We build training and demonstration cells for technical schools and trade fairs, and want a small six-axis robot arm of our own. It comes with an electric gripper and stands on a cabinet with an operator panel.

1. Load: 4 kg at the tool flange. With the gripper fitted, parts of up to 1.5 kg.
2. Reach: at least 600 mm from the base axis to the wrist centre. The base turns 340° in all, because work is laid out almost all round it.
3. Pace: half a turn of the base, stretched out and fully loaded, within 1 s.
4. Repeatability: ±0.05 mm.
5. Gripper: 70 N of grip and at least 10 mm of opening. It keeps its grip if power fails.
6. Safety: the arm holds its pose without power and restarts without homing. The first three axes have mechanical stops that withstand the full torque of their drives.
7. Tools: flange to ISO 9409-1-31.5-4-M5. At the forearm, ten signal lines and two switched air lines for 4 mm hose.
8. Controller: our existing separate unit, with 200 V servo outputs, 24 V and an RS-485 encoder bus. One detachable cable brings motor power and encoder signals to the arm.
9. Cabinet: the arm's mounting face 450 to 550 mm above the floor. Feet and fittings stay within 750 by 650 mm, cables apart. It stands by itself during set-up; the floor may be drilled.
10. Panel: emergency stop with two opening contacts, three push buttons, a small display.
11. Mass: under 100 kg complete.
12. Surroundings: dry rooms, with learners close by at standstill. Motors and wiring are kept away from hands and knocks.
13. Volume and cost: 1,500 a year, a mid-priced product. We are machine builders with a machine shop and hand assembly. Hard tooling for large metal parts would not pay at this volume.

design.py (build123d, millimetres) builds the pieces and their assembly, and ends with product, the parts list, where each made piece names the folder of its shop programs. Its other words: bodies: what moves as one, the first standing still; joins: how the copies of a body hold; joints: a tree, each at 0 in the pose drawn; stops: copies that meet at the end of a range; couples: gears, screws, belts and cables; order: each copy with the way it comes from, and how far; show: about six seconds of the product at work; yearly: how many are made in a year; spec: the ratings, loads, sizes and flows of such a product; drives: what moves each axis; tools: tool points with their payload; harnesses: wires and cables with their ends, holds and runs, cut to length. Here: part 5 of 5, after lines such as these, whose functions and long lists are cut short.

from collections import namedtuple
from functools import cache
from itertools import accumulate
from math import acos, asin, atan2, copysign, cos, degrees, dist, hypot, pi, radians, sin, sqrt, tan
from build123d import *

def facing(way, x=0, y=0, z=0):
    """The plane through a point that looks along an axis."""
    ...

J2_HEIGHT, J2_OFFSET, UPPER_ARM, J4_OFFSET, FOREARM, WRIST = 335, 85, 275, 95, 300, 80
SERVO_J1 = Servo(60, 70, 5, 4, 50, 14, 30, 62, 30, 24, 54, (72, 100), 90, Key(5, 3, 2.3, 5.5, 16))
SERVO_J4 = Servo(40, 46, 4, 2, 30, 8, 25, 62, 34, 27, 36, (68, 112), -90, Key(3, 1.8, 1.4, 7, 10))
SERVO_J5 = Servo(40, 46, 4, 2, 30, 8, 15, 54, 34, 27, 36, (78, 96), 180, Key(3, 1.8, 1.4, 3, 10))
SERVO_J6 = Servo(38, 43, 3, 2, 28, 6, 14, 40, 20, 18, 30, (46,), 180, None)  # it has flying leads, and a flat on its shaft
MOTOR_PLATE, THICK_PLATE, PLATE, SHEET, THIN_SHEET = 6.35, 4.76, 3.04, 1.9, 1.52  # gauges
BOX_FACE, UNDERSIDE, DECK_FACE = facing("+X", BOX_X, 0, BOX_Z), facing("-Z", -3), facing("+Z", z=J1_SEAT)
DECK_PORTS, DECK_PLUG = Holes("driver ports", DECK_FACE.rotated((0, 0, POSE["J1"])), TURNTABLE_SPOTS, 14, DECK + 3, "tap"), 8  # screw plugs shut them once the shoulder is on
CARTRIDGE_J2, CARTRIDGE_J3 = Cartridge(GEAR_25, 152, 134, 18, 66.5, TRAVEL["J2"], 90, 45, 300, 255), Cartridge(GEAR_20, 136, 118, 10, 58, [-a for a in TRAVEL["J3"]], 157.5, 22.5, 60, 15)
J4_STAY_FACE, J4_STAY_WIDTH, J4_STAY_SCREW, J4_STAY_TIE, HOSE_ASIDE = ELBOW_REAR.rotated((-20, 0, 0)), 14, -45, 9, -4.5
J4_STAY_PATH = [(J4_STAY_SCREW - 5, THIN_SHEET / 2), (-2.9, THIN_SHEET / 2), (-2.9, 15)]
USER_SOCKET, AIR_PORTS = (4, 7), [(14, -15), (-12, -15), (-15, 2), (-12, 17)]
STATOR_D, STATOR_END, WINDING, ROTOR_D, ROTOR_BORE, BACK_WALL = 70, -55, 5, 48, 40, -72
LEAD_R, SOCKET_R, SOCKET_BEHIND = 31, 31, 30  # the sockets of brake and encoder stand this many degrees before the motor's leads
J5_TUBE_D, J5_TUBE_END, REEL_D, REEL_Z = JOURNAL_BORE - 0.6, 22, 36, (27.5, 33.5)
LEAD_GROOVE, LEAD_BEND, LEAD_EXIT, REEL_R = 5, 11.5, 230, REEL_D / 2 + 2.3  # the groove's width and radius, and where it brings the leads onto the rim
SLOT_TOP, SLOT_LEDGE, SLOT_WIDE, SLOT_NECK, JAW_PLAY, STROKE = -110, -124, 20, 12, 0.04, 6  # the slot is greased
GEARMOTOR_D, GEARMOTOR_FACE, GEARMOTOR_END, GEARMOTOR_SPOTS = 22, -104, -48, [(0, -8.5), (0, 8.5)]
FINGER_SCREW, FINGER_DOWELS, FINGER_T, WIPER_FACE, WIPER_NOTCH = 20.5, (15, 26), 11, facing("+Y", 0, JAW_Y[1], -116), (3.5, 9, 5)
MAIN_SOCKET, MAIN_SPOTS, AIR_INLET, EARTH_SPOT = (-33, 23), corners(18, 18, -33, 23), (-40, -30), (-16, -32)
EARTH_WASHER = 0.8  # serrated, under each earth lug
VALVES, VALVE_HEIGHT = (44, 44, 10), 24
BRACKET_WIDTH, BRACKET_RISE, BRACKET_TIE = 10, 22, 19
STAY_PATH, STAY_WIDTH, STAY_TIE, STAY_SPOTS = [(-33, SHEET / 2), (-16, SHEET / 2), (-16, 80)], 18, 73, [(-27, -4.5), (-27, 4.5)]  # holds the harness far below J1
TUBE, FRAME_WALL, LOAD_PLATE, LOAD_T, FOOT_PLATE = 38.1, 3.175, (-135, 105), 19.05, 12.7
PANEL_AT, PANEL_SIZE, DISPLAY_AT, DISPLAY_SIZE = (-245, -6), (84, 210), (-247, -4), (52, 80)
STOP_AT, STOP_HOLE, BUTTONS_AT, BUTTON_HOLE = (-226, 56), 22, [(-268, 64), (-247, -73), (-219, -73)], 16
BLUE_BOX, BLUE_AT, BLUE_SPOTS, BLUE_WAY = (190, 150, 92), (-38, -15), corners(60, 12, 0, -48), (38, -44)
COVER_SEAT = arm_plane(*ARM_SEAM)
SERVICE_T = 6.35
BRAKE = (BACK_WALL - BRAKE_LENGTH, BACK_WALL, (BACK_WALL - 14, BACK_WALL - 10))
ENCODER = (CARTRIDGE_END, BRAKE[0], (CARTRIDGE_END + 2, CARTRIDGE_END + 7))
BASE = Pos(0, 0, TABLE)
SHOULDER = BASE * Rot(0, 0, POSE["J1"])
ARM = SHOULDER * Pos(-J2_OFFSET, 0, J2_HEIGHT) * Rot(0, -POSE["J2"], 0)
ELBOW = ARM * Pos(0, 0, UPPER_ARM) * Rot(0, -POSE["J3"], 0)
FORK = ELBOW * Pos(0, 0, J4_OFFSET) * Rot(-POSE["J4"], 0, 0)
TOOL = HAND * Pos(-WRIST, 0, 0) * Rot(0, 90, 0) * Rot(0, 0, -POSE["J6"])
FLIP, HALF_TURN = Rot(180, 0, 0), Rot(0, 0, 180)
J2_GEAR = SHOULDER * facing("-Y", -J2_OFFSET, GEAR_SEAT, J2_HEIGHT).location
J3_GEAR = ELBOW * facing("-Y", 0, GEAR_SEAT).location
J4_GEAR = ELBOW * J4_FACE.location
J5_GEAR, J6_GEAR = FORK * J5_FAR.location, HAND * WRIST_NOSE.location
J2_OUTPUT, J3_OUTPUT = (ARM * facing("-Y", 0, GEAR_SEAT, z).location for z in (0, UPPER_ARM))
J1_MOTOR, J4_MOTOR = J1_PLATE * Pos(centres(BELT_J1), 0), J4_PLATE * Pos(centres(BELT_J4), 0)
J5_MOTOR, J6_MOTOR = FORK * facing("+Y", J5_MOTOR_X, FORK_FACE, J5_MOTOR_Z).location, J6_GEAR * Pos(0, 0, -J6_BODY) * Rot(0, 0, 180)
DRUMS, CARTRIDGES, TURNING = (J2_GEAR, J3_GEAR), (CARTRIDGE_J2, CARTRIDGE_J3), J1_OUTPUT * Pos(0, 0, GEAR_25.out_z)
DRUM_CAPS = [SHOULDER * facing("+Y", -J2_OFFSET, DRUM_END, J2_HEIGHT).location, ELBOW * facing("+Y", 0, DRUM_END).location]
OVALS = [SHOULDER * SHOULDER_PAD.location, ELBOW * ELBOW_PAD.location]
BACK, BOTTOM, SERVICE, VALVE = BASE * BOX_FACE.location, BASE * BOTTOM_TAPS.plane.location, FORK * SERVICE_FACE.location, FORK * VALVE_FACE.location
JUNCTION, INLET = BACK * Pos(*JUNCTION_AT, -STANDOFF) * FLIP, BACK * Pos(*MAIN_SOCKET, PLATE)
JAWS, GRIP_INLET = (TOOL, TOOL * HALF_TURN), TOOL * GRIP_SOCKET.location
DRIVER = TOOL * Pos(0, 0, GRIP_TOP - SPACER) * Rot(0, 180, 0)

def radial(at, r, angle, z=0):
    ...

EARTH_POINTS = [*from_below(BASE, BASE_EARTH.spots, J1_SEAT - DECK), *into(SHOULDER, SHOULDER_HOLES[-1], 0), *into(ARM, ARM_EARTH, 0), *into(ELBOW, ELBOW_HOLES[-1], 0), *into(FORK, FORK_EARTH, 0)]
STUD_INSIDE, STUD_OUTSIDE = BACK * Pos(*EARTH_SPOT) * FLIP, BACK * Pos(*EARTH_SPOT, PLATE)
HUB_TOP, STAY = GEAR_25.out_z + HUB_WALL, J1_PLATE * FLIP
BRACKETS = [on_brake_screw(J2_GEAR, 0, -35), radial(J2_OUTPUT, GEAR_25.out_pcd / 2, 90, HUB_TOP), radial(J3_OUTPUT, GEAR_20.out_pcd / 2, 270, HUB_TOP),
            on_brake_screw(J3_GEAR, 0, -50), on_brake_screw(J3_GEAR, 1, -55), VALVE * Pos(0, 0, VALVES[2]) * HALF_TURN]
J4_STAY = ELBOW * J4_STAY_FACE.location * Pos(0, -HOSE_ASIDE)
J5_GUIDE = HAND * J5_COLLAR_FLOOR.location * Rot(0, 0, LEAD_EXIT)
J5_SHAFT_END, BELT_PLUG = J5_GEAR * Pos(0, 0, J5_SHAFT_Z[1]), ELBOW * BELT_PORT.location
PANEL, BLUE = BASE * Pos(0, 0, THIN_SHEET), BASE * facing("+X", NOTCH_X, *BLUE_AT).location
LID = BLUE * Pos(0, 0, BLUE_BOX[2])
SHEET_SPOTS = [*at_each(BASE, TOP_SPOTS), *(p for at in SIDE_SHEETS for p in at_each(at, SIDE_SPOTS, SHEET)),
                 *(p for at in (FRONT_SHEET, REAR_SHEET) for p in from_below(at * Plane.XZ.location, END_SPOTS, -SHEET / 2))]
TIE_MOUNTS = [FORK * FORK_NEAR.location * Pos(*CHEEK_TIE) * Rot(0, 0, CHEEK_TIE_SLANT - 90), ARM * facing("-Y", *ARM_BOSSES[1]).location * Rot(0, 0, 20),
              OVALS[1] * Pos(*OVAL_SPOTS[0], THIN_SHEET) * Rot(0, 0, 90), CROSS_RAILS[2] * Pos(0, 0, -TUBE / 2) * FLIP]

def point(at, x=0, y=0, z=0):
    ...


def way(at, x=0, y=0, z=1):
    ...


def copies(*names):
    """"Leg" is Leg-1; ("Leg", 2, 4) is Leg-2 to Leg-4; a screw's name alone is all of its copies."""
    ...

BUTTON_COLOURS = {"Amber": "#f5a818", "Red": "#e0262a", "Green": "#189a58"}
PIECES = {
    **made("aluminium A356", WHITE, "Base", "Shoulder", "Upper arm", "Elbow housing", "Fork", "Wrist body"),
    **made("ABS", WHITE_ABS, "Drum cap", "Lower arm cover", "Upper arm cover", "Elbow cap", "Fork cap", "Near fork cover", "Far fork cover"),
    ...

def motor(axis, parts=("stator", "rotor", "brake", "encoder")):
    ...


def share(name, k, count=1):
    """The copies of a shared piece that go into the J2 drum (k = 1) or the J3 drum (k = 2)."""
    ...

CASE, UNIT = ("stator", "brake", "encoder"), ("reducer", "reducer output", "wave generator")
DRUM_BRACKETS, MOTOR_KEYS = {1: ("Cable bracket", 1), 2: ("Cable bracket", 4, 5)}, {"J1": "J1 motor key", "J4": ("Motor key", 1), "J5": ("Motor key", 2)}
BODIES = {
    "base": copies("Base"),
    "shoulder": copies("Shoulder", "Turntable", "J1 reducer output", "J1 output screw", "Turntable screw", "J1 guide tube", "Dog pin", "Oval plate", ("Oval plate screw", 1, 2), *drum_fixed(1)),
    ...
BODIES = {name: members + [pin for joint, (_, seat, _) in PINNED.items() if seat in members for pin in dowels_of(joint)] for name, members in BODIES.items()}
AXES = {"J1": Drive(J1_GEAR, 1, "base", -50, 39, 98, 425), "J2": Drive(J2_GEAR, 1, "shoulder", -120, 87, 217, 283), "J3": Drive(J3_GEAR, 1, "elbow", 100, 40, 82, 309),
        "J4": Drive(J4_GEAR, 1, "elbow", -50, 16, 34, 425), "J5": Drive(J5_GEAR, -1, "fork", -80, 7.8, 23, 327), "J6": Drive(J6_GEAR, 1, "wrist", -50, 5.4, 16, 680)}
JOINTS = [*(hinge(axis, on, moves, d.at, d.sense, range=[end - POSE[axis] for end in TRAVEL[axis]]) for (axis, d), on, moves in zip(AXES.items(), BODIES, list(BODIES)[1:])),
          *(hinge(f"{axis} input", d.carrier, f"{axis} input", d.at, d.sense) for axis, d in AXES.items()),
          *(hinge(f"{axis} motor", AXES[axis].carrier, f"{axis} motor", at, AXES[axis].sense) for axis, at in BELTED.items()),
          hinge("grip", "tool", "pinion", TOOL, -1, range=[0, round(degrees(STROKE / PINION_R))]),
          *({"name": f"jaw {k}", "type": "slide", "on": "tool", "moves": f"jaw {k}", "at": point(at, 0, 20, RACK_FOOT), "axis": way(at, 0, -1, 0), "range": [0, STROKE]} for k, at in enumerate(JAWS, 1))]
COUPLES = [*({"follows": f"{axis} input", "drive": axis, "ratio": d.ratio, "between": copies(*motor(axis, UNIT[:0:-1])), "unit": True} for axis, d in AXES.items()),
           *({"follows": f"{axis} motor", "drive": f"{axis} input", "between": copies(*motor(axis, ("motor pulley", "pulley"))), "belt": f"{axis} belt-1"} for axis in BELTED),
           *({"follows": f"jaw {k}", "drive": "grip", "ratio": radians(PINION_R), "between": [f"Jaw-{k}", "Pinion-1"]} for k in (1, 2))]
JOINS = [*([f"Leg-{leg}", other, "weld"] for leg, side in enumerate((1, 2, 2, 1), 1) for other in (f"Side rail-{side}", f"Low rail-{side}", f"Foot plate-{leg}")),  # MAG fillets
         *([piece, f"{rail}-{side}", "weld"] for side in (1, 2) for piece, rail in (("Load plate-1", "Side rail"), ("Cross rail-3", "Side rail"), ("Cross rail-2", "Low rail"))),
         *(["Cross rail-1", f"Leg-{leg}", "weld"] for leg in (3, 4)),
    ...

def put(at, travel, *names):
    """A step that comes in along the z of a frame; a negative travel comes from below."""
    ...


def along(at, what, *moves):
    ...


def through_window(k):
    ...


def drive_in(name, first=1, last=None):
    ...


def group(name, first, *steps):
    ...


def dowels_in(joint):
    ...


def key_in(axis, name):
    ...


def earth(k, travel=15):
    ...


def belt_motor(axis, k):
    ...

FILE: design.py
def cartridge(k):
    axis, at = f"J{k + 1}", DRUMS[k - 1]
    return [group(f"{axis} gear", motor(axis, UNIT), put(at, -20, ("Rotor shaft", k)), drive_in(*share("Shaft screw", k, 6)),
                  *[put(at, -70, "Rotor spacer")] * (axis == "J3"), put(at, -70, f"{axis} rotor")),
            group(f"{axis} cartridge", [f"{axis} motor housing"], dowels_in(f"{axis} flange"), dowels_in(f"{axis} drum"), put(at, 20, share("Stop pin", k + 1, 2)), put(at, 70, f"{axis} stator"),
                  put(at, 110, f"@{axis} gear"), drive_in(f"{axis} flange screw"), put(at, -40, ("Bearing outer ring", k), ("Bearing inner ring", k)), put(at, -40, ("Hollow brake", k), ("Brake disc", k)),
                  put(at, -20, ("Hollow encoder", k), ("Code disc", k)), put(at, -20, ("Tube support", k)), put(at, -20, DRUM_BRACKETS[k]), drive_in(*share("Brake screw", k, 3))),
            put(at, 150, f"@{axis} cartridge"), drive_in(*share("Cartridge screw", k, 8)), put(at, 30, f"{axis} stop pad"), *earth(2 * k)]


def tie_mount(k):
    return [put(TIE_MOUNTS[k - 1], 20, ("Tie mount", k)), drive_in("Tie mount screw", k, k)]


def sheet_on(name, first, last):
    at = SHEET_SPOTS[first - 1]
    return [put(at, 20, ("Rivet nut", first, last)), put(at, 90, name), drive_in("Sheet screw", first, last)]


ORDER = [
    {"put": copies("Load plate")}, put(BASE, -60, ("Side rail", 1, 2)), put(BASE, -60, ("Cross rail", 3)), put(BASE, -30, ("Leg", 1, 4)), put(BASE, -45, ("Low rail", 1, 2)),
    put(BASE, -45, ("Cross rail", 1, 2)), put(BASE, -20, ("Foot plate", 1, 4)), put(BASE, -40, ("Levelling foot", 1, 4)), put(BASE, 20, "Foot dowel", "Diamond pin"), *tie_mount(4),
    *sheet_on("Top sheet", 1, 6), put(BASE, 20, "Operator panel"), put(BASE, 30, "Display"), put(BASE, 50, "Stop switch", "Stop button"),
    *(put(BASE, 40, f"{colour} switch", f"{colour} button") for colour in BUTTON_COLOURS), put(BASE, -50, "Stop nut", ("Button nut", 1, 3)),
    *sheet_on("Rear sheet", 21, 24), put(BLUE, 60, "Junction box"), drive_in("Box screw"), put(BLUE, -10, ("Box nut", 1, 4)), put(BLUE, 95, ("Lid post", 1, 4)),
    group("lid", ["Box lid"], put(LID, 20, "Panel socket"), put(LID, -20, "Socket nut")), put(LID, 30, "@lid"), drive_in("Lid screw"),
    *sheet_on(("Side sheet", 1), 7, 11), *sheet_on(("Side sheet", 2), 12, 16), *sheet_on("Front sheet", 17, 20),
    group("arm", ["Base"], put(BASE, 30, ("Stop pin", 1, 2)), put(BASE, 30, "Stop block"), put(BASE, 30, ("J1 stop pad", 1, 2)), put(BASE, 30, "Stop ring"), dowels_in("J1 flange"),
          put(BASE, 60, *motor("J1", UNIT)), drive_in("J1 flange screw"),
          group("turntable", ["Turntable"], dowels_in("J1 output"), put(BASE, -15, "J1 guide tube")), put(BASE, 100, "@turntable"), drive_in("J1 output screw"),
          group("shoulder", ["Shoulder"], put(BASE, -30, "Dog pin")), put(BASE, 60, "@shoulder"), put(BASE, -230, "Turntable screw"),
          along(BASE, copies(("Deck plug", 1, len(DECK_PORTS.spots))), (0, 0, -25), (UNDERSIDE.origin.X, 0, 0), (0, 0, -175)),
          put(BASE, -170, "J1 pulley"), drive_in("J1 pulley screw"), put(BASE, -170, "J1 motor spacer"), drive_in("Spacer screw", 1, 3),
          # The belt is pushed onto the large pulley, where the spacer keeps it in mesh; the motor's pulley enters its slack loop, and is drawn outward to tighten it
          put(BASE, -170, "J1 belt"), belt_motor("J1", 1), along(BASE, ["@J1 motor"], (2, 0, 0), (0, 0, -14), (4, 0, 0), (0, 0, -160)),
          drive_in("J1 plate screw"), put(BASE, -140, "Harness stay"), drive_in("Bracket screw", 1, 2), *earth(1, 185),
          *cartridge(1), group("upper arm", ["Upper arm"], dowels_in("J2 output"), dowels_in("J3 output"), put(J2_GEAR, -30, ("Dog pin", 2, 3)), put(J2_GEAR, -15, ("Drum guide tube", 1, 2)), *earth(3, 110)),
          put(J2_GEAR, 135, "@upper arm"), through_window(2), drive_in("Arm screw", 1, 12),
          group("elbow", ["Elbow housing"], *cartridge(2), dowels_in("J4 flange"),
                group("J4 gear", motor("J4", UNIT), put(J4_GEAR, -20, "J4 pulley"), drive_in("J4 pulley screw"), put(J4_GEAR, -30, "J4 motor spacer"), drive_in("Spacer screw", 4, 6)),
                put(J4_GEAR, 80, "@J4 gear"), drive_in("J4 flange screw"), along(J4_GEAR, copies("J4 belt"), (0, 0, -18), (-8, 0, 0), (0, 0, -120)),
                belt_motor("J4", 2), along(J4_GEAR, ["@J4 motor"], (-1, 0, 0), (0, 0, -10), (-5, 0, -2), (-5, 0, 0), (0, 0, -130)), drive_in("J4 plate screw"), put(BELT_PLUG, 15, "Belt plug"),
                put(J4_STAY, 30, "J4 stay"), drive_in("Bracket screw", 4, 4)),
          put(J3_GEAR, -135, "@elbow"), through_window(3), drive_in("Arm screw", 13, 20),
          group("fork", ["Fork"], dowels_in("J4 output"), put(J4_GEAR, -15, "J4 guide tube")), put(J4_GEAR, 100, "@fork"), drive_in("J4 output screw"), put(J4_GEAR, 115, "Fork cap"),
          group("wrist", ["Wrist body"], dowels_in("J5 output")), put(J4_GEAR, 110, "@wrist"),
          group("J5 gear", motor("J5", UNIT), key_in("J5 input", "J5 key")), put(J5_GEAR, 30, "@J5 gear"), drive_in("J5 flange screw"), drive_in("J5 output screw"),
          put(J5_GEAR, -30, "J5 guide tube"), put(J5_GEAR, -40, ("Bearing outer ring", 3), ("Bearing inner ring", 3)), put(J5_GEAR, -40, "Journal"), drive_in("Journal screw"), put(J5_GEAR, -30, "Lead reel"),
          group("J6 motor", motor("J6"), put(J6_GEAR, 20, "J6 wave generator"), put(J6_GEAR, 30, *motor("J6", UNIT[:2])), drive_in("J6 motor screw")),
          put(J6_GEAR, 100, "@J6 motor"), drive_in("J6 ring screw"), group("tool flange", ["Tool flange"], dowels_in("J6 output"), put(TOOL, -15, "Tool pin")), put(TOOL, -20, "@tool flange"), drive_in("Flange screw"),
          group("valves", ["Valve terminal"], put(VALVE, 30, ("Cable bracket", 6)), drive_in("Bracket screw", 3, 3)), put(J5_GEAR, -80, "@valves"), drive_in("Valve screw"),
          group("service plate", ["Service plate"], put(SERVICE, 20, "User socket"), put(SERVICE, -20, ("Air fitting", 1, 4)), put(SERVICE, 20, ("Port plug", 1, 2)), put(SERVICE, 20, "Socket cap")),
          put(SERVICE, 30, "@service plate"), drive_in("Service screw"), put(SERVICE, 20, ("Air elbow", 1, 2)), belt_motor("J5", 3), put(J5_GEAR, 125, "@J5 motor"),
          put(J5_GEAR, 20, "J5 belt"), put(J5_GEAR, 20, "J5 pulley"), put(J5_GEAR, 20, "End washer"), drive_in("End screw"), drive_in("J5 plate screw"), *earth(5), *tie_mount(1),
          group("connector plate", ["Connector plate"], put(BACK, 30, "Main socket", "Air inlet"), drive_in("Socket screw"), put(BACK, -20, ("Board standoff", 1, 4), ("Earth washer", 6)),
                drive_in("Earth stud"), put(BACK, 15, ("Earth washer", 7)), put(BACK, 15, "Earth nut"), put(BACK, -20, "Junction board"), drive_in("Board screw")), put(BACK, 50, "@connector plate"), drive_in("Connector plate screw"),
          put(BOTTOM, 20, "Bottom plate"), drive_in("Bottom screw"), put(DRUM_CAPS[0], 20, ("Drum cap", 1, 2)), drive_in("Drum cap screw"),
          put(ARM * COVER_SEAT.location, 30, "Lower arm cover", "Upper arm cover"), drive_in("Arm cover screw"), put(J4_GEAR, -30, "Elbow cap"), drive_in("Elbow cap screw"),
          put(J5_GEAR, -45, "Near fork cover"), drive_in("Fork cover screw", 1, 5), put(J5_GEAR, 35, "Far fork cover"), drive_in("Fork cover screw", 6, 10),
          put(OVALS[0], 20, "Oval plate"), drive_in("Oval plate screw", 1, 2), put(OVALS[1], 20, ("Oval plate", 2)), drive_in("Oval plate screw", 3, 3), *tie_mount(2), *tie_mount(3)),
    put(BASE, 60, "@arm"), *(along(BASE, copies(share(name, k, 2)), (0, 0, 41), (0, y, 0)) for name in ("Foot washer", "Foot bolt") for k, y in ((1, -60), (2, 60))),
    put(BACK, 20, "Main plug"), put(TOOL, -20, "Adapter disc"), drive_in("Disc screw"),
    group("gripper", ["Jaw guide"], dowels_in("guide"), *(group(f"jaw {k}", [("Jaw", k)], dowels_in(f"jaw {k}")) for k in (1, 2)),
          *({"put": [f"@jaw {k}"], "from": way(at, 0, 1, 0), "travel": 45} for k, at in enumerate(JAWS, 1)), put(TOOL, 30, ("Jaw stop", 1, 2)),
          group("gear motor", ["Gear motor", "Gear motor shaft"], put(TOOL, -15, "Pinion")), put(TOOL, 35, "@gear motor"), drive_in("Gear motor screw"),
          put(TOOL, 50, "Gripper housing"), drive_in("Guide screw"), put(GRIP_INLET, 15, "Gripper socket"),
          group("driver", ["Adapter plate"], put(TOOL, 25, ("Adapter dowel", 1, 2)), put(DRIVER, 10, ("Board spacer", 1, 2)), put(DRIVER, 10, "Gripper board"), drive_in("Driver screw")), put(TOOL, 30, "@driver"), drive_in("Housing screw"),
          *(step for k, at in enumerate(JAWS, 1) for step in (put(at * WIPER_FACE.location, 10, ("Wiper", k)), drive_in("Wiper screw", k, k))), put(TOOL, -20, ("Finger", 1, 2)), drive_in("Finger screw")),

    put(TOOL, -30, "@gripper"), drive_in("Adapter screw"), put(GRIP_INLET, 20, "Gripper plug", "Plug nut"),
]


# Supply. The controller, with its six servo drives, stands in a cabinet of its own; all rails come from it, and have their fuses there.
#   Motors   3 x 200 V from one drive each, by the main cable and the arm harness: J1 and J2 2.6 A (7.8 peak), J3 1.6 A, J4 1.1 A, J5 and J6 0.6 A;
#            each drive trips on overload, and limits the torque to its reducer's peak
#   Earth    AWG18 to a stud on the connector plate and on each casting from base to fork, and AWG20 on to each motor's power plug; the wrist is screwed to the earthed J6 unit
#   Brakes   24 V, 0.35 A each, switched one by one in the controller; they close when the stop circuit opens
#   Encoders 24 V to the junction board, which makes their 5.1 V, 0.5 A; one RS-485 bus, a screened twisted pair with 120 ohm in the controller and in the J6 encoder; the screen is earthed in the controller;
#            the junction board's 3.6 V lithium thionyl chloride cell keeps their turn counts. Inside the arm no plug holds both 200 V and signals
#   Services 24 V to four valve coils, ten user lines of 1 A to the forearm socket, and air at 0.2 to 0.39 MPa to four switched ports; no fifth, direct air line
#   Gripper  24 V, 0.5 A and two inputs by the outside cable to the gripper board, whose H-bridge drives the gear motor against the part or the stop pins at its rated current;
#            the controller drops the input after half a second; the board keeps the motor on until its brake has closed, which then keeps the grip
#   Panel    24 V, 0.2 A for display and buttons; both contacts of the stop button go to the controller's safety inputs, which cut the drives;
# Heat. The links are closed, and their skin gives off the loss. It reaches the castings from J1 and J4 through an aluminium plate and spacer and the reducer's case (about 1.1 K/W at J1),
# from J2 and J3 through their housings, from J5 through its plate, and from J6 through its reducer.
# Earth and bus branch at soldered splices in shrink sleeves, so that each contact and lug takes one wire.
# The wiring parts at plug pairs in the base, behind the J3 drum cap and under the near fork cover; a new J1 or J4 belt goes over the parted end.


def end(on, by, at, **more):
    """A socket whose mouth looks along the z of a frame, with its pins along x."""
    return {"on": on, "by": by, "at": point(at), "out": way(at), "row": way(at, 1, 0, 0), **more}


def solder_cups(on, at, pitch, count):
    grid = sorted(((pitch * (i + j / 2), pitch * j * sin(pi / 3)) for i in range(-6, 7) for j in range(-6, 7)), key=lambda p: round(hypot(*p), 3))
    return end(on, "solder", at, pins={str(k): point(at, *spot) for k, spot in enumerate(grid[:count], 1)})


def side_socket(k, z):
    return DRUMS[k - 1] * Rot(0, 0, CARTRIDGES[k - 1].leads - SOCKET_BEHIND) * facing("+X", SOCKET_R, 0, z).location


def tie(on, at, spot, direction):
    return {"tie": on, "at": point(at, *spot), "along": way(at, *direction)}


def tied(k, r, aside=0):
    return tie(f"Cable bracket-{k}", BRACKETS[k - 1], (BRACKET_TIE, aside, BRACKET_RISE + r), (1, 0, 0))


def stayed(r, aside):
    return tie("J4 stay-1", J4_STAY, (J4_STAY_PATH[1][0] + THIN_SHEET / 2 + r, aside, J4_STAY_TIE), (0, 0, 1))


def saddled(k, r):
    return tie(f"Tie mount-{k}", TIE_MOUNTS[k - 1], (9.5, 0, 6 + r), (0, 1, 0))


def inline(by, at, body, mates, side=1, **more):
    """One half of a plug pair; z looks away from the controller."""
    return {"by": by, "at": point(at), "out": way(at, z=side), "row": way(at, 1, 0, 0), "mates": mates, "body": body, **more}


def ring_lug(on, at, out):
    return {"on": on, "by": "ring M4", "at": point(at, z=EARTH_WASHER), "out": out, "row": way(at)}


def lug(k, out):
    return ring_lug(f"Earth screw-{k}", EARTH_POINTS[k - 1], out)


def splice(body, at, spot, direction):
    return {"by": "splice", "at": point(at, *spot), "along": way(at, *direction), "body": body}


def via(at, *spots):
    return [point(at, *spot) for spot in spots]


MOTOR_WIRES = {"J1": ("AWG22", 2.6), "J2": ("AWG22", 2.6), "J3": ("AWG24", 1.6), "J4": ("AWG26", 1.1), "J5": ("AWG26", 0.6), "J6": ("AWG26", 0.6)}
SERVOS = {"J1": (SERVO_J1, J1_MOTOR), "J4": (SERVO_J4, J4_MOTOR), "J5": (SERVO_J5, J5_MOTOR), "J6": (SERVO_J6, J6_MOTOR)}
PHASES, BUS = {"U": "red", "V": "white", "W": "black"}, {"+5V": "orange", "GND": "grey", "SD+": "blue", "SD-": "violet", "SCREEN": "black", "VBAT": "pink"}
PAIR, POWER_PLUG, SIGNAL_PLUG, HOSE = ("SD+", "SD-", "SCREEN"), "Micro-Fit 2x2", "DF11 2x4", {"kind": "PU hose 4x2.5", "d": 4}
BUS_LINKS = [  # from, to, encoders that it feeds
    ("J1 bus", "J1 signal", 1), ("encoders", "shoulder bus", 5), ("shoulder bus", "J2 encoder", 1), ("shoulder bus", "elbow bus", 4), ("elbow bus", "J3 encoder", 1),
    ("elbow bus", "J4 signal", 1), ("elbow bus", "fork bus", 2), ("fork bus", "J5 signal", 1), ("fork bus", "J6 signal", 1)]
LINK_EARTH, MOTOR_EARTH, EARTHED = "AWG18 PTFE flex green-yellow", "AWG20 PTFE flex green-yellow", ("shoulder", "arm", "elbow", "fork")
FROM_MAIN = [  # net, far end, wire, amps
    *(("PE", f"{place}.1", LINK_EARTH, 0) for place in ("earth", "base earth", "shoulder PE")), ("PE", "J1.4", MOTOR_EARTH, 0),
    *((f"{axis}_{phase}", f"{axis}.{pin}", f"{size} PTFE flex {colour}", amps) for axis, (size, amps) in MOTOR_WIRES.items() for pin, (phase, colour) in enumerate(PHASES.items(), 1)),
    *((f"{axis}_BRAKE{pole}", f"{axis} signal.{6 + pin}" if axis in SERVOS else f"{axis} brake.{pin}", "AWG28 PTFE flex yellow", 0.35) for axis in MOTOR_WIRES for pin, pole in enumerate("+-", 1)),
    *((net, f"bus.{pin}", f"AWG26 PTFE flex {BUS.get(net, 'brown')}", 0.15 if pin < 3 else 0.02) for pin, net in enumerate(("+24V", "GND", *PAIR), 1)),
    *((f"VALVE{pin}", f"valves.{pin}", "AWG28 PTFE flex brown", 0.05) for pin in range(1, 6)), *((f"USER{pin}", f"user.{pin}", "AWG28 PTFE flex white", 1) for pin in range(1, 11))]
CONNECTIONS = [*((net, f"main.{pin}", *rest) for pin, (net, *rest) in enumerate(FROM_MAIN, 1)),
               *(("PE", f"{a} PE.1", f"{b} PE.1", LINK_EARTH, 0) for a, b in zip(EARTHED, EARTHED[1:])), *(("PE", f"{link} PE.1", f"{link} earth.1", LINK_EARTH, 0) for link in EARTHED),
               *(("PE", f"{link} PE.1", f"{axis}.4", MOTOR_EARTH, 0) for link, axis in (("shoulder", "J2"), ("elbow", "J3"), ("elbow", "J4"), ("fork", "J5"), ("fork", "J6"))),
               *((net, f"{a}.{pin}", f"{b}.{pin}", f"AWG{24 if pin < 3 and fed > 1 else 28} PTFE flex {colour}", 0.08 * fed if pin < 3 else 0.02)
                 for a, b, fed in BUS_LINKS for pin, (net, colour) in enumerate(BUS.items(), 1))]
PLUG_PAIRS = {  # the harness on the controller's side, the one beyond, body, plug, place
    "base power": ("Base", "Arm", "base", "Micro-Fit 2x8", BASE * facing("+Y", 38, 32, 62).location),
    "base signal": ("Base", "Arm", "base", "DF11 2x16", BASE * facing("+Y", 38, 32, 48).location),
    "elbow power": ("Arm", "Forearm", "elbow", "Micro-Fit 2x4", J3_GEAR * Plane((-6, -33, -130), (0, 0, 1), (-1, 0.2, 0)).location),
    "elbow signal": ("Arm", "Forearm", "elbow", "DF11 2x13", J3_GEAR * Plane((-8, -44, -126), (0, 0, 1), (-1, 0.2, 0)).location),
    "air": ("Arm", "Elbow air", "elbow", "fitting", J3_GEAR * Plane((-10, -53, -128), (0, 0, 1), (-1, 0.2, 0)).location),  # a push-in coupler
    "J2": ("Arm", "J2 motor leads", "shoulder", POWER_PLUG, radial(J2_GEAR, 40, CARTRIDGE_J2.leads - 10, -117)),
    "J3": ("Arm", "J3 motor leads", "elbow", POWER_PLUG, radial(J3_GEAR, 40, CARTRIDGE_J3.leads - 10, -117)),
    "J6": ("Forearm", "J6 motor leads", "fork", POWER_PLUG, FORK * facing("+X", -170, -31, -10).location),
    "J6 signal": ("Forearm", "J6 motor leads", "fork", SIGNAL_PLUG, FORK * facing("+X", -170, -30, -29).location),
    "user": ("Forearm", "User leads", "fork", "DF11 2x5", FORK * facing("+Z", -224, -28, -6).location)}


def halves(harness, **more):
    return {name: inline(by, at, body, f"{far if near == harness else near}.{name}", -1 if near == harness else 1, **more)
            for name, (near, far, body, by, at) in PLUG_PAIRS.items() if harness in (near, far)}


def servo_mouth(axis, k):
    s, at = SERVOS[axis]
    return at * Rot(0, 0, s.facing) * facing("+X", s.side / 2 + 1, 0, -s.sockets[k]).location


def servo_ends(axis):
    return {axis: end(f"{axis} brake-1", POWER_PLUG, servo_mouth(axis, 0)), f"{axis} signal": end(f"{axis} encoder-1", SIGNAL_PLUG, servo_mouth(axis, 1))}


TRUNK_ENDS = {
    "Base": {"main": solder_cups("Main socket-1", INLET * Pos(0, 0, -12) * FLIP, 3.2, len(FROM_MAIN)), "bus": {"board": "Junction board-1", "ref": "J1"}, "encoders": {"board": "Junction board-1", "ref": "J2"},
             "J1 bus": {"board": "Junction board-1", "ref": "J3"}, "earth": ring_lug("Earth stud-1", STUD_INSIDE, way(BACK, 0, 1, 0)), "base earth": lug(1, way(BASE, 0.5, 1, 0)), **servo_ends("J1"), **halves("Base")},
    "Arm": {"shoulder earth": lug(2, way(J2_GEAR, 1, 1, 0)), "arm earth": lug(3, way(ARM, -1, 0, 1)), "elbow earth": lug(4, way(J3_GEAR, -1, 0.4, 0)), **servo_ends("J4"), **halves("Arm"),
            **{f"J{k + 1} {unit}": end(f"Hollow {unit}-{k}", f"JST PH {pins}", side_socket(k, (z[0] + z[1]) / 2)) for k in (1, 2) for unit, pins, z in (("brake", 2, BRAKE), ("encoder", 6, ENCODER))},
            "shoulder PE": splice("shoulder", J2_GEAR, (4, -16, -150), (-0.5, -0.8, -0.3)), "shoulder bus": splice("shoulder", J2_GEAR, (-4, -28, -132), (-0.4, -1, 0.2)),
            "arm PE": splice("upper arm", ARM, (-34, -108, 60), (-0.2, 0.3, -1)),
            "elbow PE": splice("elbow", J3_GEAR, (30, -4, -152), (-0.5, 0.85, -0.1)), "elbow bus": splice("elbow", J3_GEAR, (55, -6, -106), (0, 1, 0.2)),
            "air in": end("Air inlet-1", "fitting", BACK * Pos(*AIR_INLET, PLATE - 12) * FLIP)},
    "Forearm": {"fork earth": lug(5, way(FORK, 1, 0, -0.6)), **servo_ends("J5"), **halves("Forearm"), "valves": end("Valve terminal-1", "JST GH 5", VALVE * facing("-X", -VALVES[0] / 2, 17, 18).location),
                "fork PE": splice("fork", FORK, (-208, -30, -4), (-0.2, -1, 0.4)), "fork bus": splice("fork", FORK, (-202, -18, 8), (0, -1, 0.5))}}


def trunk_wires():
    """Each connection, cut at the plug pairs that it passes, where it takes the next free pin."""
    wires, used = {name: [] for name in TRUNK_ENDS}, []
    for net, a, b, *wire in CONNECTIONS:
        first, last = (next(k for k, ends in enumerate(TRUNK_ENDS.values()) if pin.split(".")[0] in ends) for pin in (a, b))
        plugs = [f"{place} {'power' if net == 'PE' or net[3:] in PHASES else 'signal'}" for place in ("base", "elbow")[first:last]]
        used += plugs
        pins = [a, *(f"{plug}.{used.count(plug)}" for plug in plugs), b]
        for name, start, stop in zip(list(wires)[first:], pins, pins[1:]):
            wires[name].append([net, start, stop, *wire])
    return wires


def conductors(rows, *hose):
    """Single wires, but for the data lines, which are the cores and the screen of a cable."""
    pairs = {}
    for net, a, b, _, amps in (row for row in rows if row[0] in PAIR):
        (start, i), (stop, j) = a.split("."), b.split(".")
        pairs.setdefault((start, stop), []).append([net, i, j, BUS[net], amps])
    cables = [{"kind": "1x2x0.05 screened twisted pair robot cable", "d": 1.8, "from": start, "to": stop, "cores": cores} for (start, stop), cores in pairs.items()]
    return {"wires": [row for row in rows if row[0] not in PAIR], "cables": cables + [{**HOSE, "from": start, "to": stop} for start, stop in hose]}


TRUNK_WIRES = trunk_wires()
J6_LEADS = [[net, f"motor.{pin}", to, *wire] for pin, (net, _, to, *wire) in enumerate((row for row in TRUNK_WIRES["Forearm"] if row[2].startswith("J6")), 1)]
BUTTON_ENDS = {colour.lower(): end(f"{colour} switch-1", "solder", PANEL * Pos(*spot, -28) * FLIP, pitch=5) for colour, spot in zip(BUTTON_COLOURS, BUTTONS_AT)}
PANEL_WIRES = [*((f"STOP{pin}", f"stop.{pin}", "red") for pin in range(1, 5)), *((f"{name.upper()}{pin}", f"{name}.{pin}", "blue") for name in BUTTON_ENDS for pin in (1, 2)),
               *((net, f"display.{pin}", colour) for pin, (net, colour) in enumerate((("+24V", "brown"), ("0V", "grey"), ("A", "white"), ("B", "violet")), 1))]
GRIPPER_LINES = {"+24V": ("brown", 0.5), "OPEN": ("white", 0.06), "GND": ("blue", 0.5), "CLOSE": ("black", 0.06)}  # M12, A-coded
SLACK_COILS = [[(13, -119, -46), (43, -112, -60), (50, -72, -77), (26, -50, -74), (4, -60, -64)],
               [(-2, -104, -53), (12, -130, -36), (23, -150, -27), (14, -176, -23), (-16, -181, -27), (-40, -151, -42), (-44, -107, -58), (-24, -73, -60)],
               [(20, -50, -48), (45, -50, -27), (69, -64, -9), (96, -91, 5), (130, -102, 5), (160, -82, -3), (162, -33, -14), (143, 12, -4), (126, 47, 24), (110, 68, 57)]]
SWIVEL = ELBOW * facing("-X", 20, 0, J4_OFFSET).location  # a rotary push-in coupler on the J4 axis: its front half turns with the forearm, so that no hose is twisted
J5_LOOP_Y, J5_LOOP = -55.5, [(-15, -14), (-21, 1), (-16, 15), (1, 28), (27, 30), (56, 19), (68, -4), (61, -22)]  # the J6 leads roll in this loop as J5 turns, and are not twisted

HARNESSES = [
    *({"name": f"{axis} motor leads", "after": f"@{axis} cartridge",
       "ends": {"stator": end(f"{axis} stator-1", "lead", radial(at, LEAD_R, c.leads, STATOR_END - WINDING) * FLIP, pitch=1.2), **halves(f"{axis} motor leads", fitted_in_place=True)},
       "runs": [{"via": ["stator", 55, point(radial(at, LEAD_R, c.leads, BACK_WALL - 6)), axis], "cover": "sleeve"}],
       "wires": [*([f"{axis}_{phase}", f"stator.{pin}", f"{axis}.{pin}", f"{MOTOR_WIRES[axis][0]} PTFE {colour}", MOTOR_WIRES[axis][1]] for pin, (phase, colour) in enumerate(PHASES.items(), 1)),
                 ["PE", "stator.4", f"{axis}.4", MOTOR_EARTH, 0]]} for axis, at, c in zip(("J2", "J3"), DRUMS, CARTRIDGES)),
    {"name": "Base", "after": "Tie mount screw-1", "ends": TRUNK_ENDS["Base"], **conductors(TRUNK_WIRES["Base"]),
     "holds": {"fan": {"at": point(BASE, 58, -14, 74), "along": way(BASE, -1, 0, -0.1)}},
     "runs": [["main", 60, "fan"], ["bus", 50, "fan"], ["encoders", 50, "fan"], ["J1 bus", 60, "fan"], ["earth", 70, "fan"],  # with this slack the connector plate comes out for a change of cell
              ["fan", 180, *via(BASE, (28, -22, 68), (15, -62, 60), (-30, -76, 56)), "J1"], ["fan", 185, *via(BASE, (28, -20, 62), (15, -58, 42), (-30, -72, 30)), "J1 signal"],
              ["fan", 130, *via(BASE, (44, -16, 90), (60, -12, 130), (62, -16, 160)), "base earth"], ["fan", 60, *via(BASE, (34, -4, 68)), "base power"], ["fan", 75, *via(BASE, (30, -6, 60)), "base signal"]]},
    {"name": "Arm", "after": "Tie mount screw-1", "ends": TRUNK_ENDS["Arm"], **conductors(TRUNK_WIRES["Arm"], ("air in", "air")),
     "holds": {"tail": {"at": point(BASE, 6, 70, 44), "along": way(BASE, -1, -0.5, -0.4)}, "stay": tie("Harness stay-1", STAY, (STAY_PATH[1][0] + SHEET / 2 + 5.2, 0, STAY_TIE), (0, 0, 1)),
               **{f"b{k}": tied(k, r) for k, r in enumerate((5.2, 4.7, 4.7, 4.7), 1)}, "hood": {"at": point(ELBOW, 18, 64, 52), "along": way(ELBOW, 0, -0.6, 1)}},
     "runs": [["base power", 65, *via(BASE, (32, 66, 58)), "tail"], ["base signal", 65, *via(BASE, (34, 64, 48)), "tail"], ["air in", 195, *via(BASE, (70, -30, 34), (62, 30, 32), (42, 70, 42)), "tail"],
              {"via": ["tail", 115, *via(BASE, (-8, 44, 26), (4, 14, 22)), "stay"], "cover": "braid"},
              {"via": ["stay", 415, *via(BASE, (3, 0, 100), (0, 0, 130), (0, 0, 212)), *via(SHOULDER, (-4, 12, 238), (-20, 54, 262), (-26, 68, 297)), "b1"], "cover": "braid"},
              ["b1", 80, *via(J2_GEAR, (22, -6, -140), (14, -24, -150)), "J2"], ["b1", 50, *via(J2_GEAR, (20, -4, -140)), "shoulder PE", 38, "shoulder earth"],
              ["b1", 135, *via(J2_GEAR, (20, -6, -132), (-2, -30, -126), (-4, -56, -100)), "J2 brake"], ["b1", 60, *via(J2_GEAR, (18, -6, -134)), "shoulder bus", 75, *via(J2_GEAR, (-4, -56, -114)), "J2 encoder"],
              {"via": ["b1", 260, *via(J2_GEAR, (8, 0, -124), (0, 0, -102), (0, 0, 28)), *via(J2_OUTPUT, (0, 10, 50)), "b2", 195, "b3",
                       286, *via(J3_OUTPUT, (0, -10, 50), (0, 0, 28), (0, 0, -102)), *via(J3_GEAR, (8, 2, -124)), "b4"], "cover": "braid"},
              ["b2", 65, *via(ARM, (-14, -115, 74)), "arm PE", 48, "arm earth"],
              ["b4", 60, *via(J3_GEAR, (36, -34, -132), (14, -37, -131)), "elbow power"], ["b4", 75, *via(J3_GEAR, (40, -36, -126), (18, -49, -126)), "elbow signal"],
              ["b4", 90, *via(J3_GEAR, (42, -38, -130), (18, -55, -129)), "air"],
              ["b4", 105, *via(J3_GEAR, (46, -22, -140), (44, 4, -148), (30, 26, -146)), "J3"], ["b4", 50, *via(J3_GEAR, (44, -22, -142)), "elbow PE", 48, *via(J3_GEAR, (26, 18, -153)), "elbow earth"],
              ["b4", 125, *via(J3_GEAR, (50, -26, -116), (58, -4, -92), (56, 22, -80)), "J3 brake"], ["b4", 60, *via(J3_GEAR, (48, -30, -116)), "elbow bus", 56, *via(J3_GEAR, (52, 22, -100)), "J3 encoder"],
              ["b4", 116, *via(J3_GEAR, (48, -20, -128), (55, 2, -129), (30, 30, -133)), "hood", 42, "J4"],
              ["hood", 140, *via(ELBOW, (22, 46, 76), (45, 33, 83), (62, 27, 86), (76, 32, 84), (78, 42, 72)), "J4 signal"]]},
    {"name": "Forearm", "after": "Tie mount screw-1", "ends": TRUNK_ENDS["Forearm"], **conductors(TRUNK_WIRES["Forearm"]), "holds": {"b5": tied(5, 3.4, 2), "stay": stayed(3.4, 4), "b6": tied(6, 3.4, -2)},
     "runs": [["elbow power", 85, *via(J3_GEAR, (-28, -18, -132), (-18, 10, -130)), "b5"], ["elbow signal", 110, *via(J3_GEAR, (-38, -22, -126), (-24, 8, -126)), "b5"],
              {"via": ["b5", 200, *via(ELBOW, (4, 56, 78), (20, 38, 110), (54, 26, 120), (82, 22, 120), (94, 13, 112)), "stay", 262, *via(FORK, (-40, 2, 2), (-120, 3, 0)), "b6"],
               "cover": "braid"},  # it is tied on the J4 axis inside the elbow cap, and twists evenly from there to the fork
              ["b6", 80, *via(FORK, (-208, -10, 2), (-207, -28, 21)), "J5"], ["b6", 40, "fork bus", 50, *via(FORK, (-197, -43, 19)), "J5 signal"],
              ["b6", 70, *via(FORK, (-200, -8, -10), (-198, -28, -10)), "J6"], ["b6", 85, *via(FORK, (-203, -8, -14), (-198, -29, -27)), "J6 signal"],
              ["b6", 80, *via(FORK, (-205, -4, -16), (-220, -20, -28)), "user"], ["b6", 55, *via(FORK, (-202, 9, -16)), "valves"], ["b6", 50, "fork PE", 40, "fork earth"]]},
    {"name": "Elbow air", "after": "Tie mount screw-1", "ends": {**halves("Elbow air"), "rotary coupler": inline("fitting", SWIVEL, "elbow", "Forearm air.rotary coupler", -1)},
     "holds": {"b5": tied(5, 2.1, -3.8), "stay": stayed(2.1, HOSE_ASIDE)}, "cables": [{**HOSE, "from": "air", "to": "rotary coupler"}],
     "runs": [["air", 135, *via(J3_GEAR, (-46, -26, -128), (-30, 10, -130)), "b5", 185, *via(ELBOW, (12, 56, 72), (34, 36, 98), (60, 29, 102), (82, 27, 102), (95, 14, 99)), "stay", 55, "rotary coupler"]]},
    {"name": "Forearm air", "after": "Tie mount screw-1", "holds": {"b6": tied(6, 2.1, 3.8)}, "cables": [{**HOSE, "from": "rotary coupler", "to": "air out"}],
     "ends": {"rotary coupler": inline("fitting", SWIVEL, "fork", "Elbow air.rotary coupler"), "air out": end("Valve terminal-1", "fitting", VALVE * facing("-X", -VALVES[0] / 2, 0, 5).location)},
     "runs": [["rotary coupler", 203, *via(FORK, (-40, -2, -3), (-120, -3, -3)), "b6", 108, *via(FORK, (-206, -2, -22)), "air out"]]},
    {"name": "J6 motor leads", "after": "Tie mount screw-1", **conductors(J6_LEADS),
     "ends": {"motor": {**solder_cups("J6 brake-1", servo_mouth("J6", 0), 1.3, len(J6_LEADS)), "by": "lead"}, **halves("J6 motor leads")},
     "holds": {"reel": tie("Lead reel-1", J5_GUIDE, (REEL_R, -1, sum(REEL_Z) / 2), (0, -1, 0)), "cheek": saddled(1, 2.4)},
     "runs": [{"via": ["motor", 66, *via(J5_GUIDE, (-4, 0, 14), (-3, 5, 27), (9, 11.5, 31)), "reel", 179, *via(FORK, *((x - FOREARM, J5_LOOP_Y, z) for x, z in J5_LOOP)), "cheek"], "cover": "braid"},
              ["cheek", 185, *via(FORK, (-270, -51, -18), (-258, -48, -4), (-225, -48, -6), (-152, -48, -10), (-148, -36, -10)), "J6"],
              ["cheek", 195, *via(FORK, (-270, -51, -19), (-256, -48.5, -8), (-225, -48.5, -12), (-152, -49, -18), (-144, -36, -26)), "J6 signal"]]},
    {"name": "User leads", "after": "User socket-1",  # made up on the bench; the plug goes down through the fork's roof
     "ends": {"socket": solder_cups("User socket-1", SERVICE * Pos(*USER_SOCKET, SERVICE_T - 8) * FLIP, 2, 10), **halves("User leads")},
     "runs": [["socket", 80, *via(FORK, (-202, 5, 20), (-218, -12, 12)), "user"]], "wires": [[f"USER{pin}", f"socket.{pin}", f"user.{pin}", "AWG28 PTFE white", 1] for pin in range(1, 11)]},
    *({"name": f"Tool air {k}", "after": "Air elbow-2",
       "ends": {"valve": end("Valve terminal-1", "fitting", VALVE * port.location), "port": end(f"Air fitting-{k}", "fitting", SERVICE * Pos(*AIR_PORTS[k - 1], -12) * FLIP)},
       "runs": [["valve", length, "port"]], "cables": [{**HOSE, "from": "valve", "to": "port"}]}
      for k, port, length in ((1, facing("+Z", -19, -17, VALVE_HEIGHT), 58), (2, facing("-X", -VALVES[0] / 2, -17, 7), 90),
                              (3, facing("-X", -VALVES[0] / 2, 17, 7), 96), (4, facing("+Z", -19, 17, VALVE_HEIGHT), 72))),
    {"name": "Gripper supply", "after": "Gripper socket-1", "ends": {"socket": solder_cups("Gripper socket-1", GRIP_INLET * Pos(0, 0, -7) * FLIP, 2.5, 4), "board": {"board": "Gripper board-1", "ref": "J1"}},
     "runs": [["socket", 65, *via(TOOL, (5, -8, -44.5), (9, 8, -46), (7, 15, -54)), "board"]],
     "wires": [[net, f"socket.{pin}", f"board.{pin}", f"AWG28 PTFE {colour}", amps] for pin, (net, (colour, amps)) in enumerate(GRIPPER_LINES.items(), 1)]},
    {"name": "Gripper motor", "after": "Gripper socket-1", "ends": {"motor": end("Gear motor-1", "solder", TOOL * Pos(-4, -5, GEARMOTOR_END), pitch=2.5), "board": {"board": "Gripper board-1", "ref": "J2"}},
     "runs": [["motor", 50, *via(TOOL, (-6, 1, -41), (-10, 9, -46), (-7, 15, -54)), "board"]],
     "wires": [[net, f"motor.{pin}", f"board.{pin}", f"AWG28 PTFE {colour}", amps] for pin, (net, colour, amps) in enumerate((("BRAKE", "yellow", 0.06), ("GND", "blue", 0.06), ("M-", "black", 0.5), ("M+", "red", 0.5)), 1)]},
    {"name": "Panel", "after": "Lid post-4",
     "ends": {"socket": solder_cups("Panel socket-1", LID * Pos(*BLUE_WAY, -6) * FLIP, 2, len(PANEL_WIRES)), "stop": end("Stop switch-1", "solder", PANEL * Pos(*STOP_AT, -40) * FLIP, pitch=4),
              **BUTTON_ENDS, "display": end("Display-1", "JST PH 4", BASE * Pos(*DISPLAY_AT, -14) * FLIP)},
     "holds": {"tape": {"by": "tape", "on": "Load plate-1", "at": point(BASE, -128, 0, -SHEET - LOAD_T - 3), "along": [1, 0, 0]}, "rail": saddled(4, 3)},
     "runs": [*([name, length, "tape"] for name, length in zip(("stop", "display", *BUTTON_ENDS), (135, 140, 180, 165, 135))), {"via": ["tape", 322, "rail", 145, point(BLUE, *BLUE_WAY), "socket"], "cover": "braid"}],
     "wires": [[net, f"socket.{pin}", to, f"AWG24 {colour}", 0.1] for pin, (net, to, colour) in enumerate(PANEL_WIRES, 1)]},
    {"name": "Tool cable",
     "ends": {"gripper": end("Gripper socket-1", "M12 4", GRIP_INLET * Pos(0, 0, 52), drawn="Gripper plug-1"), "controller": {"by": "open", "at": point(BASE, 190, 140, 80), "out": [0, -1, 0.3]}},
     "holds": {"turn 1": tie("Gripper plug-1", GRIP_INLET, (0, -11.7, 48), (-0.3, 0.2, 1)), "turn 2": tie("Gripper plug-1", GRIP_INLET, (11.6, 0, 26), (0.3, 1, 0.6)),
               "elbow": saddled(3, 3.5), "arm": tie("Tie mount-2", TIE_MOUNTS[1], (18.5, 0, 3), (-0.3, -1, 0.7)), "plug": tie("Main plug-1", INLET, (-17, 0, 79), (0.2, 1, 0.6))},
     "runs": [["gripper", 200, *via(TOOL, *SLACK_COILS[0]), "turn 1", 270, *via(TOOL, *SLACK_COILS[1]), "turn 2",
               1000, *via(TOOL, *SLACK_COILS[2]), *via(FORK, (-200, 86, -40), (-140, 76, 22), (-97, 56, 55), (-54, 25, 63)), "elbow",
               408, *via(FORK, (60, 9, 58), (112, 18, 32), (122, 8, -15), (104, -20, -55)), *via(ARM, (84, -62, 315), (86, -110, 262)), "arm",
               900, *via(BASE, (-22, -205, 458), (-11, -218, 372), (-18, -218, 293), (-43, -205, 230), (-67, -195, 167), (-63, -185, 91), (-23, -175, 36), (36, -155, 12), (114, -115, 12), (180, -72, 50)), "plug",
               218, *via(BASE, (200, -25, 118), (205, 50, 104)), "controller"]],
     "cables": [{"kind": "4x0.34 robot cable", "d": 7, "from": "gripper", "to": "controller", "cores": [[net, str(pin), str(pin), *more] for pin, (net, more) in enumerate(GRIPPER_LINES.items(), 1)]}]},
    {"name": "Main cable", "ends": {"arm": end("Main socket-1", "M40", INLET * Pos(0, 0, 80), drawn="Main plug-1"), "controller": {"by": "open", "at": point(BASE, 200, 170, 60), "out": [0.5, -1, 0.3]}},
     "runs": [["arm", 265, *via(BASE, (244, 10, 93), (234, 90, 90)), "controller"]], "cables": [{"kind": "motor and encoder robot cable", "d": 16, "from": "arm", "to": "controller"}]},
    {"name": "Earth lead", "after": "Connector plate screw-4",
     "ends": {"stud": ring_lug("Earth nut-1", STUD_OUTSIDE, way(BACK, 0.5, 1, 0)),
              "controller": {"by": "open", "at": point(BASE, 170, 130, 95), "out": [0, -1, 0.4]}},
     "runs": [["stud", 215, *via(BASE, (135, 0, 80), (158, 4, 108), (168, 60, 106)), "controller"]], "wires": [["PE", "stud.1", "controller.1", "2.5 mm2 green-yellow", 0]]},
]

product = {
    "name": "Six-axis industrial arm with gripper on a cabinet",
    "yearly": 1500,
    "pieces": PIECES, "bodies": BODIES, "joints": JOINTS, "couples": COUPLES, "joins": JOINS, "order": ORDER, "harnesses": HARNESSES,
    "drives": [*({"joint": axis, "by": copies(*motor(axis)[:2]), "rated": d.rated, "peak": d.peak, "speed": d.speed, "brake": True} for axis, d in AXES.items()),
               {"joint": "grip", "by": copies("Gear motor", "Gear motor shaft"), "rated": 1.2, "peak": 1.2, "speed": 240, "brake": True}],
    "stops": [{"joint": f"jaw {k}", "at": at, "between": [f"Jaw-{k}", f"Jaw stop-{k}"]} for k in (1, 2) for at in (0, STROKE)],
    # It stands by itself; its drives stay off until it is anchored through its feet, and it is fenced in before it runs at speed
    # The 4 kg are rated at the flange, within 6.66 N m about J5: this gripper leaves 2 kg for the part. With it the controller holds J5 above -110, clear of the air elbows
    "tools": [{"on": "Tool flange-1", "at": point(TOOL), "payload_kg": 4}],
    "show": [{"move": {"J2": 20, "J3": -4, "J5": -16}, "seconds": 0.9}, {"move": {"grip": 70}, "seconds": 0.3},
             {"move": {"J2": -15, "J3": -25, "J5": 40}, "seconds": 0.8},
             {"move": {"J1": 75, "J2": 5, "J3": -70, "J4": 90, "J5": 10, "J6": 180}, "seconds": 1.3},
             {"move": {"J1": -100, "J2": 25, "J3": -20, "J4": 0, "J5": -5, "J6": -90}, "seconds": 1.6}, {"move": {"grip": 0}, "seconds": 0.3},
             {"move": {"J1": 0, "J2": 0, "J3": 0, "J5": 0, "J6": 0}, "seconds": 1.1}],
    "spec": {"grams": 85000,  # the arm's 28 kg, and by estimate 1 kg for the gripper and 56 kg for the cabinet
             "mates": [["Tool flange-1", "PCD 31.5"]],
             "work": [{"drive": "grip", "by": "motor", "out": "jaw 1", "travel": STROKE, "newtons": 70, "rated": 1200}]},
}
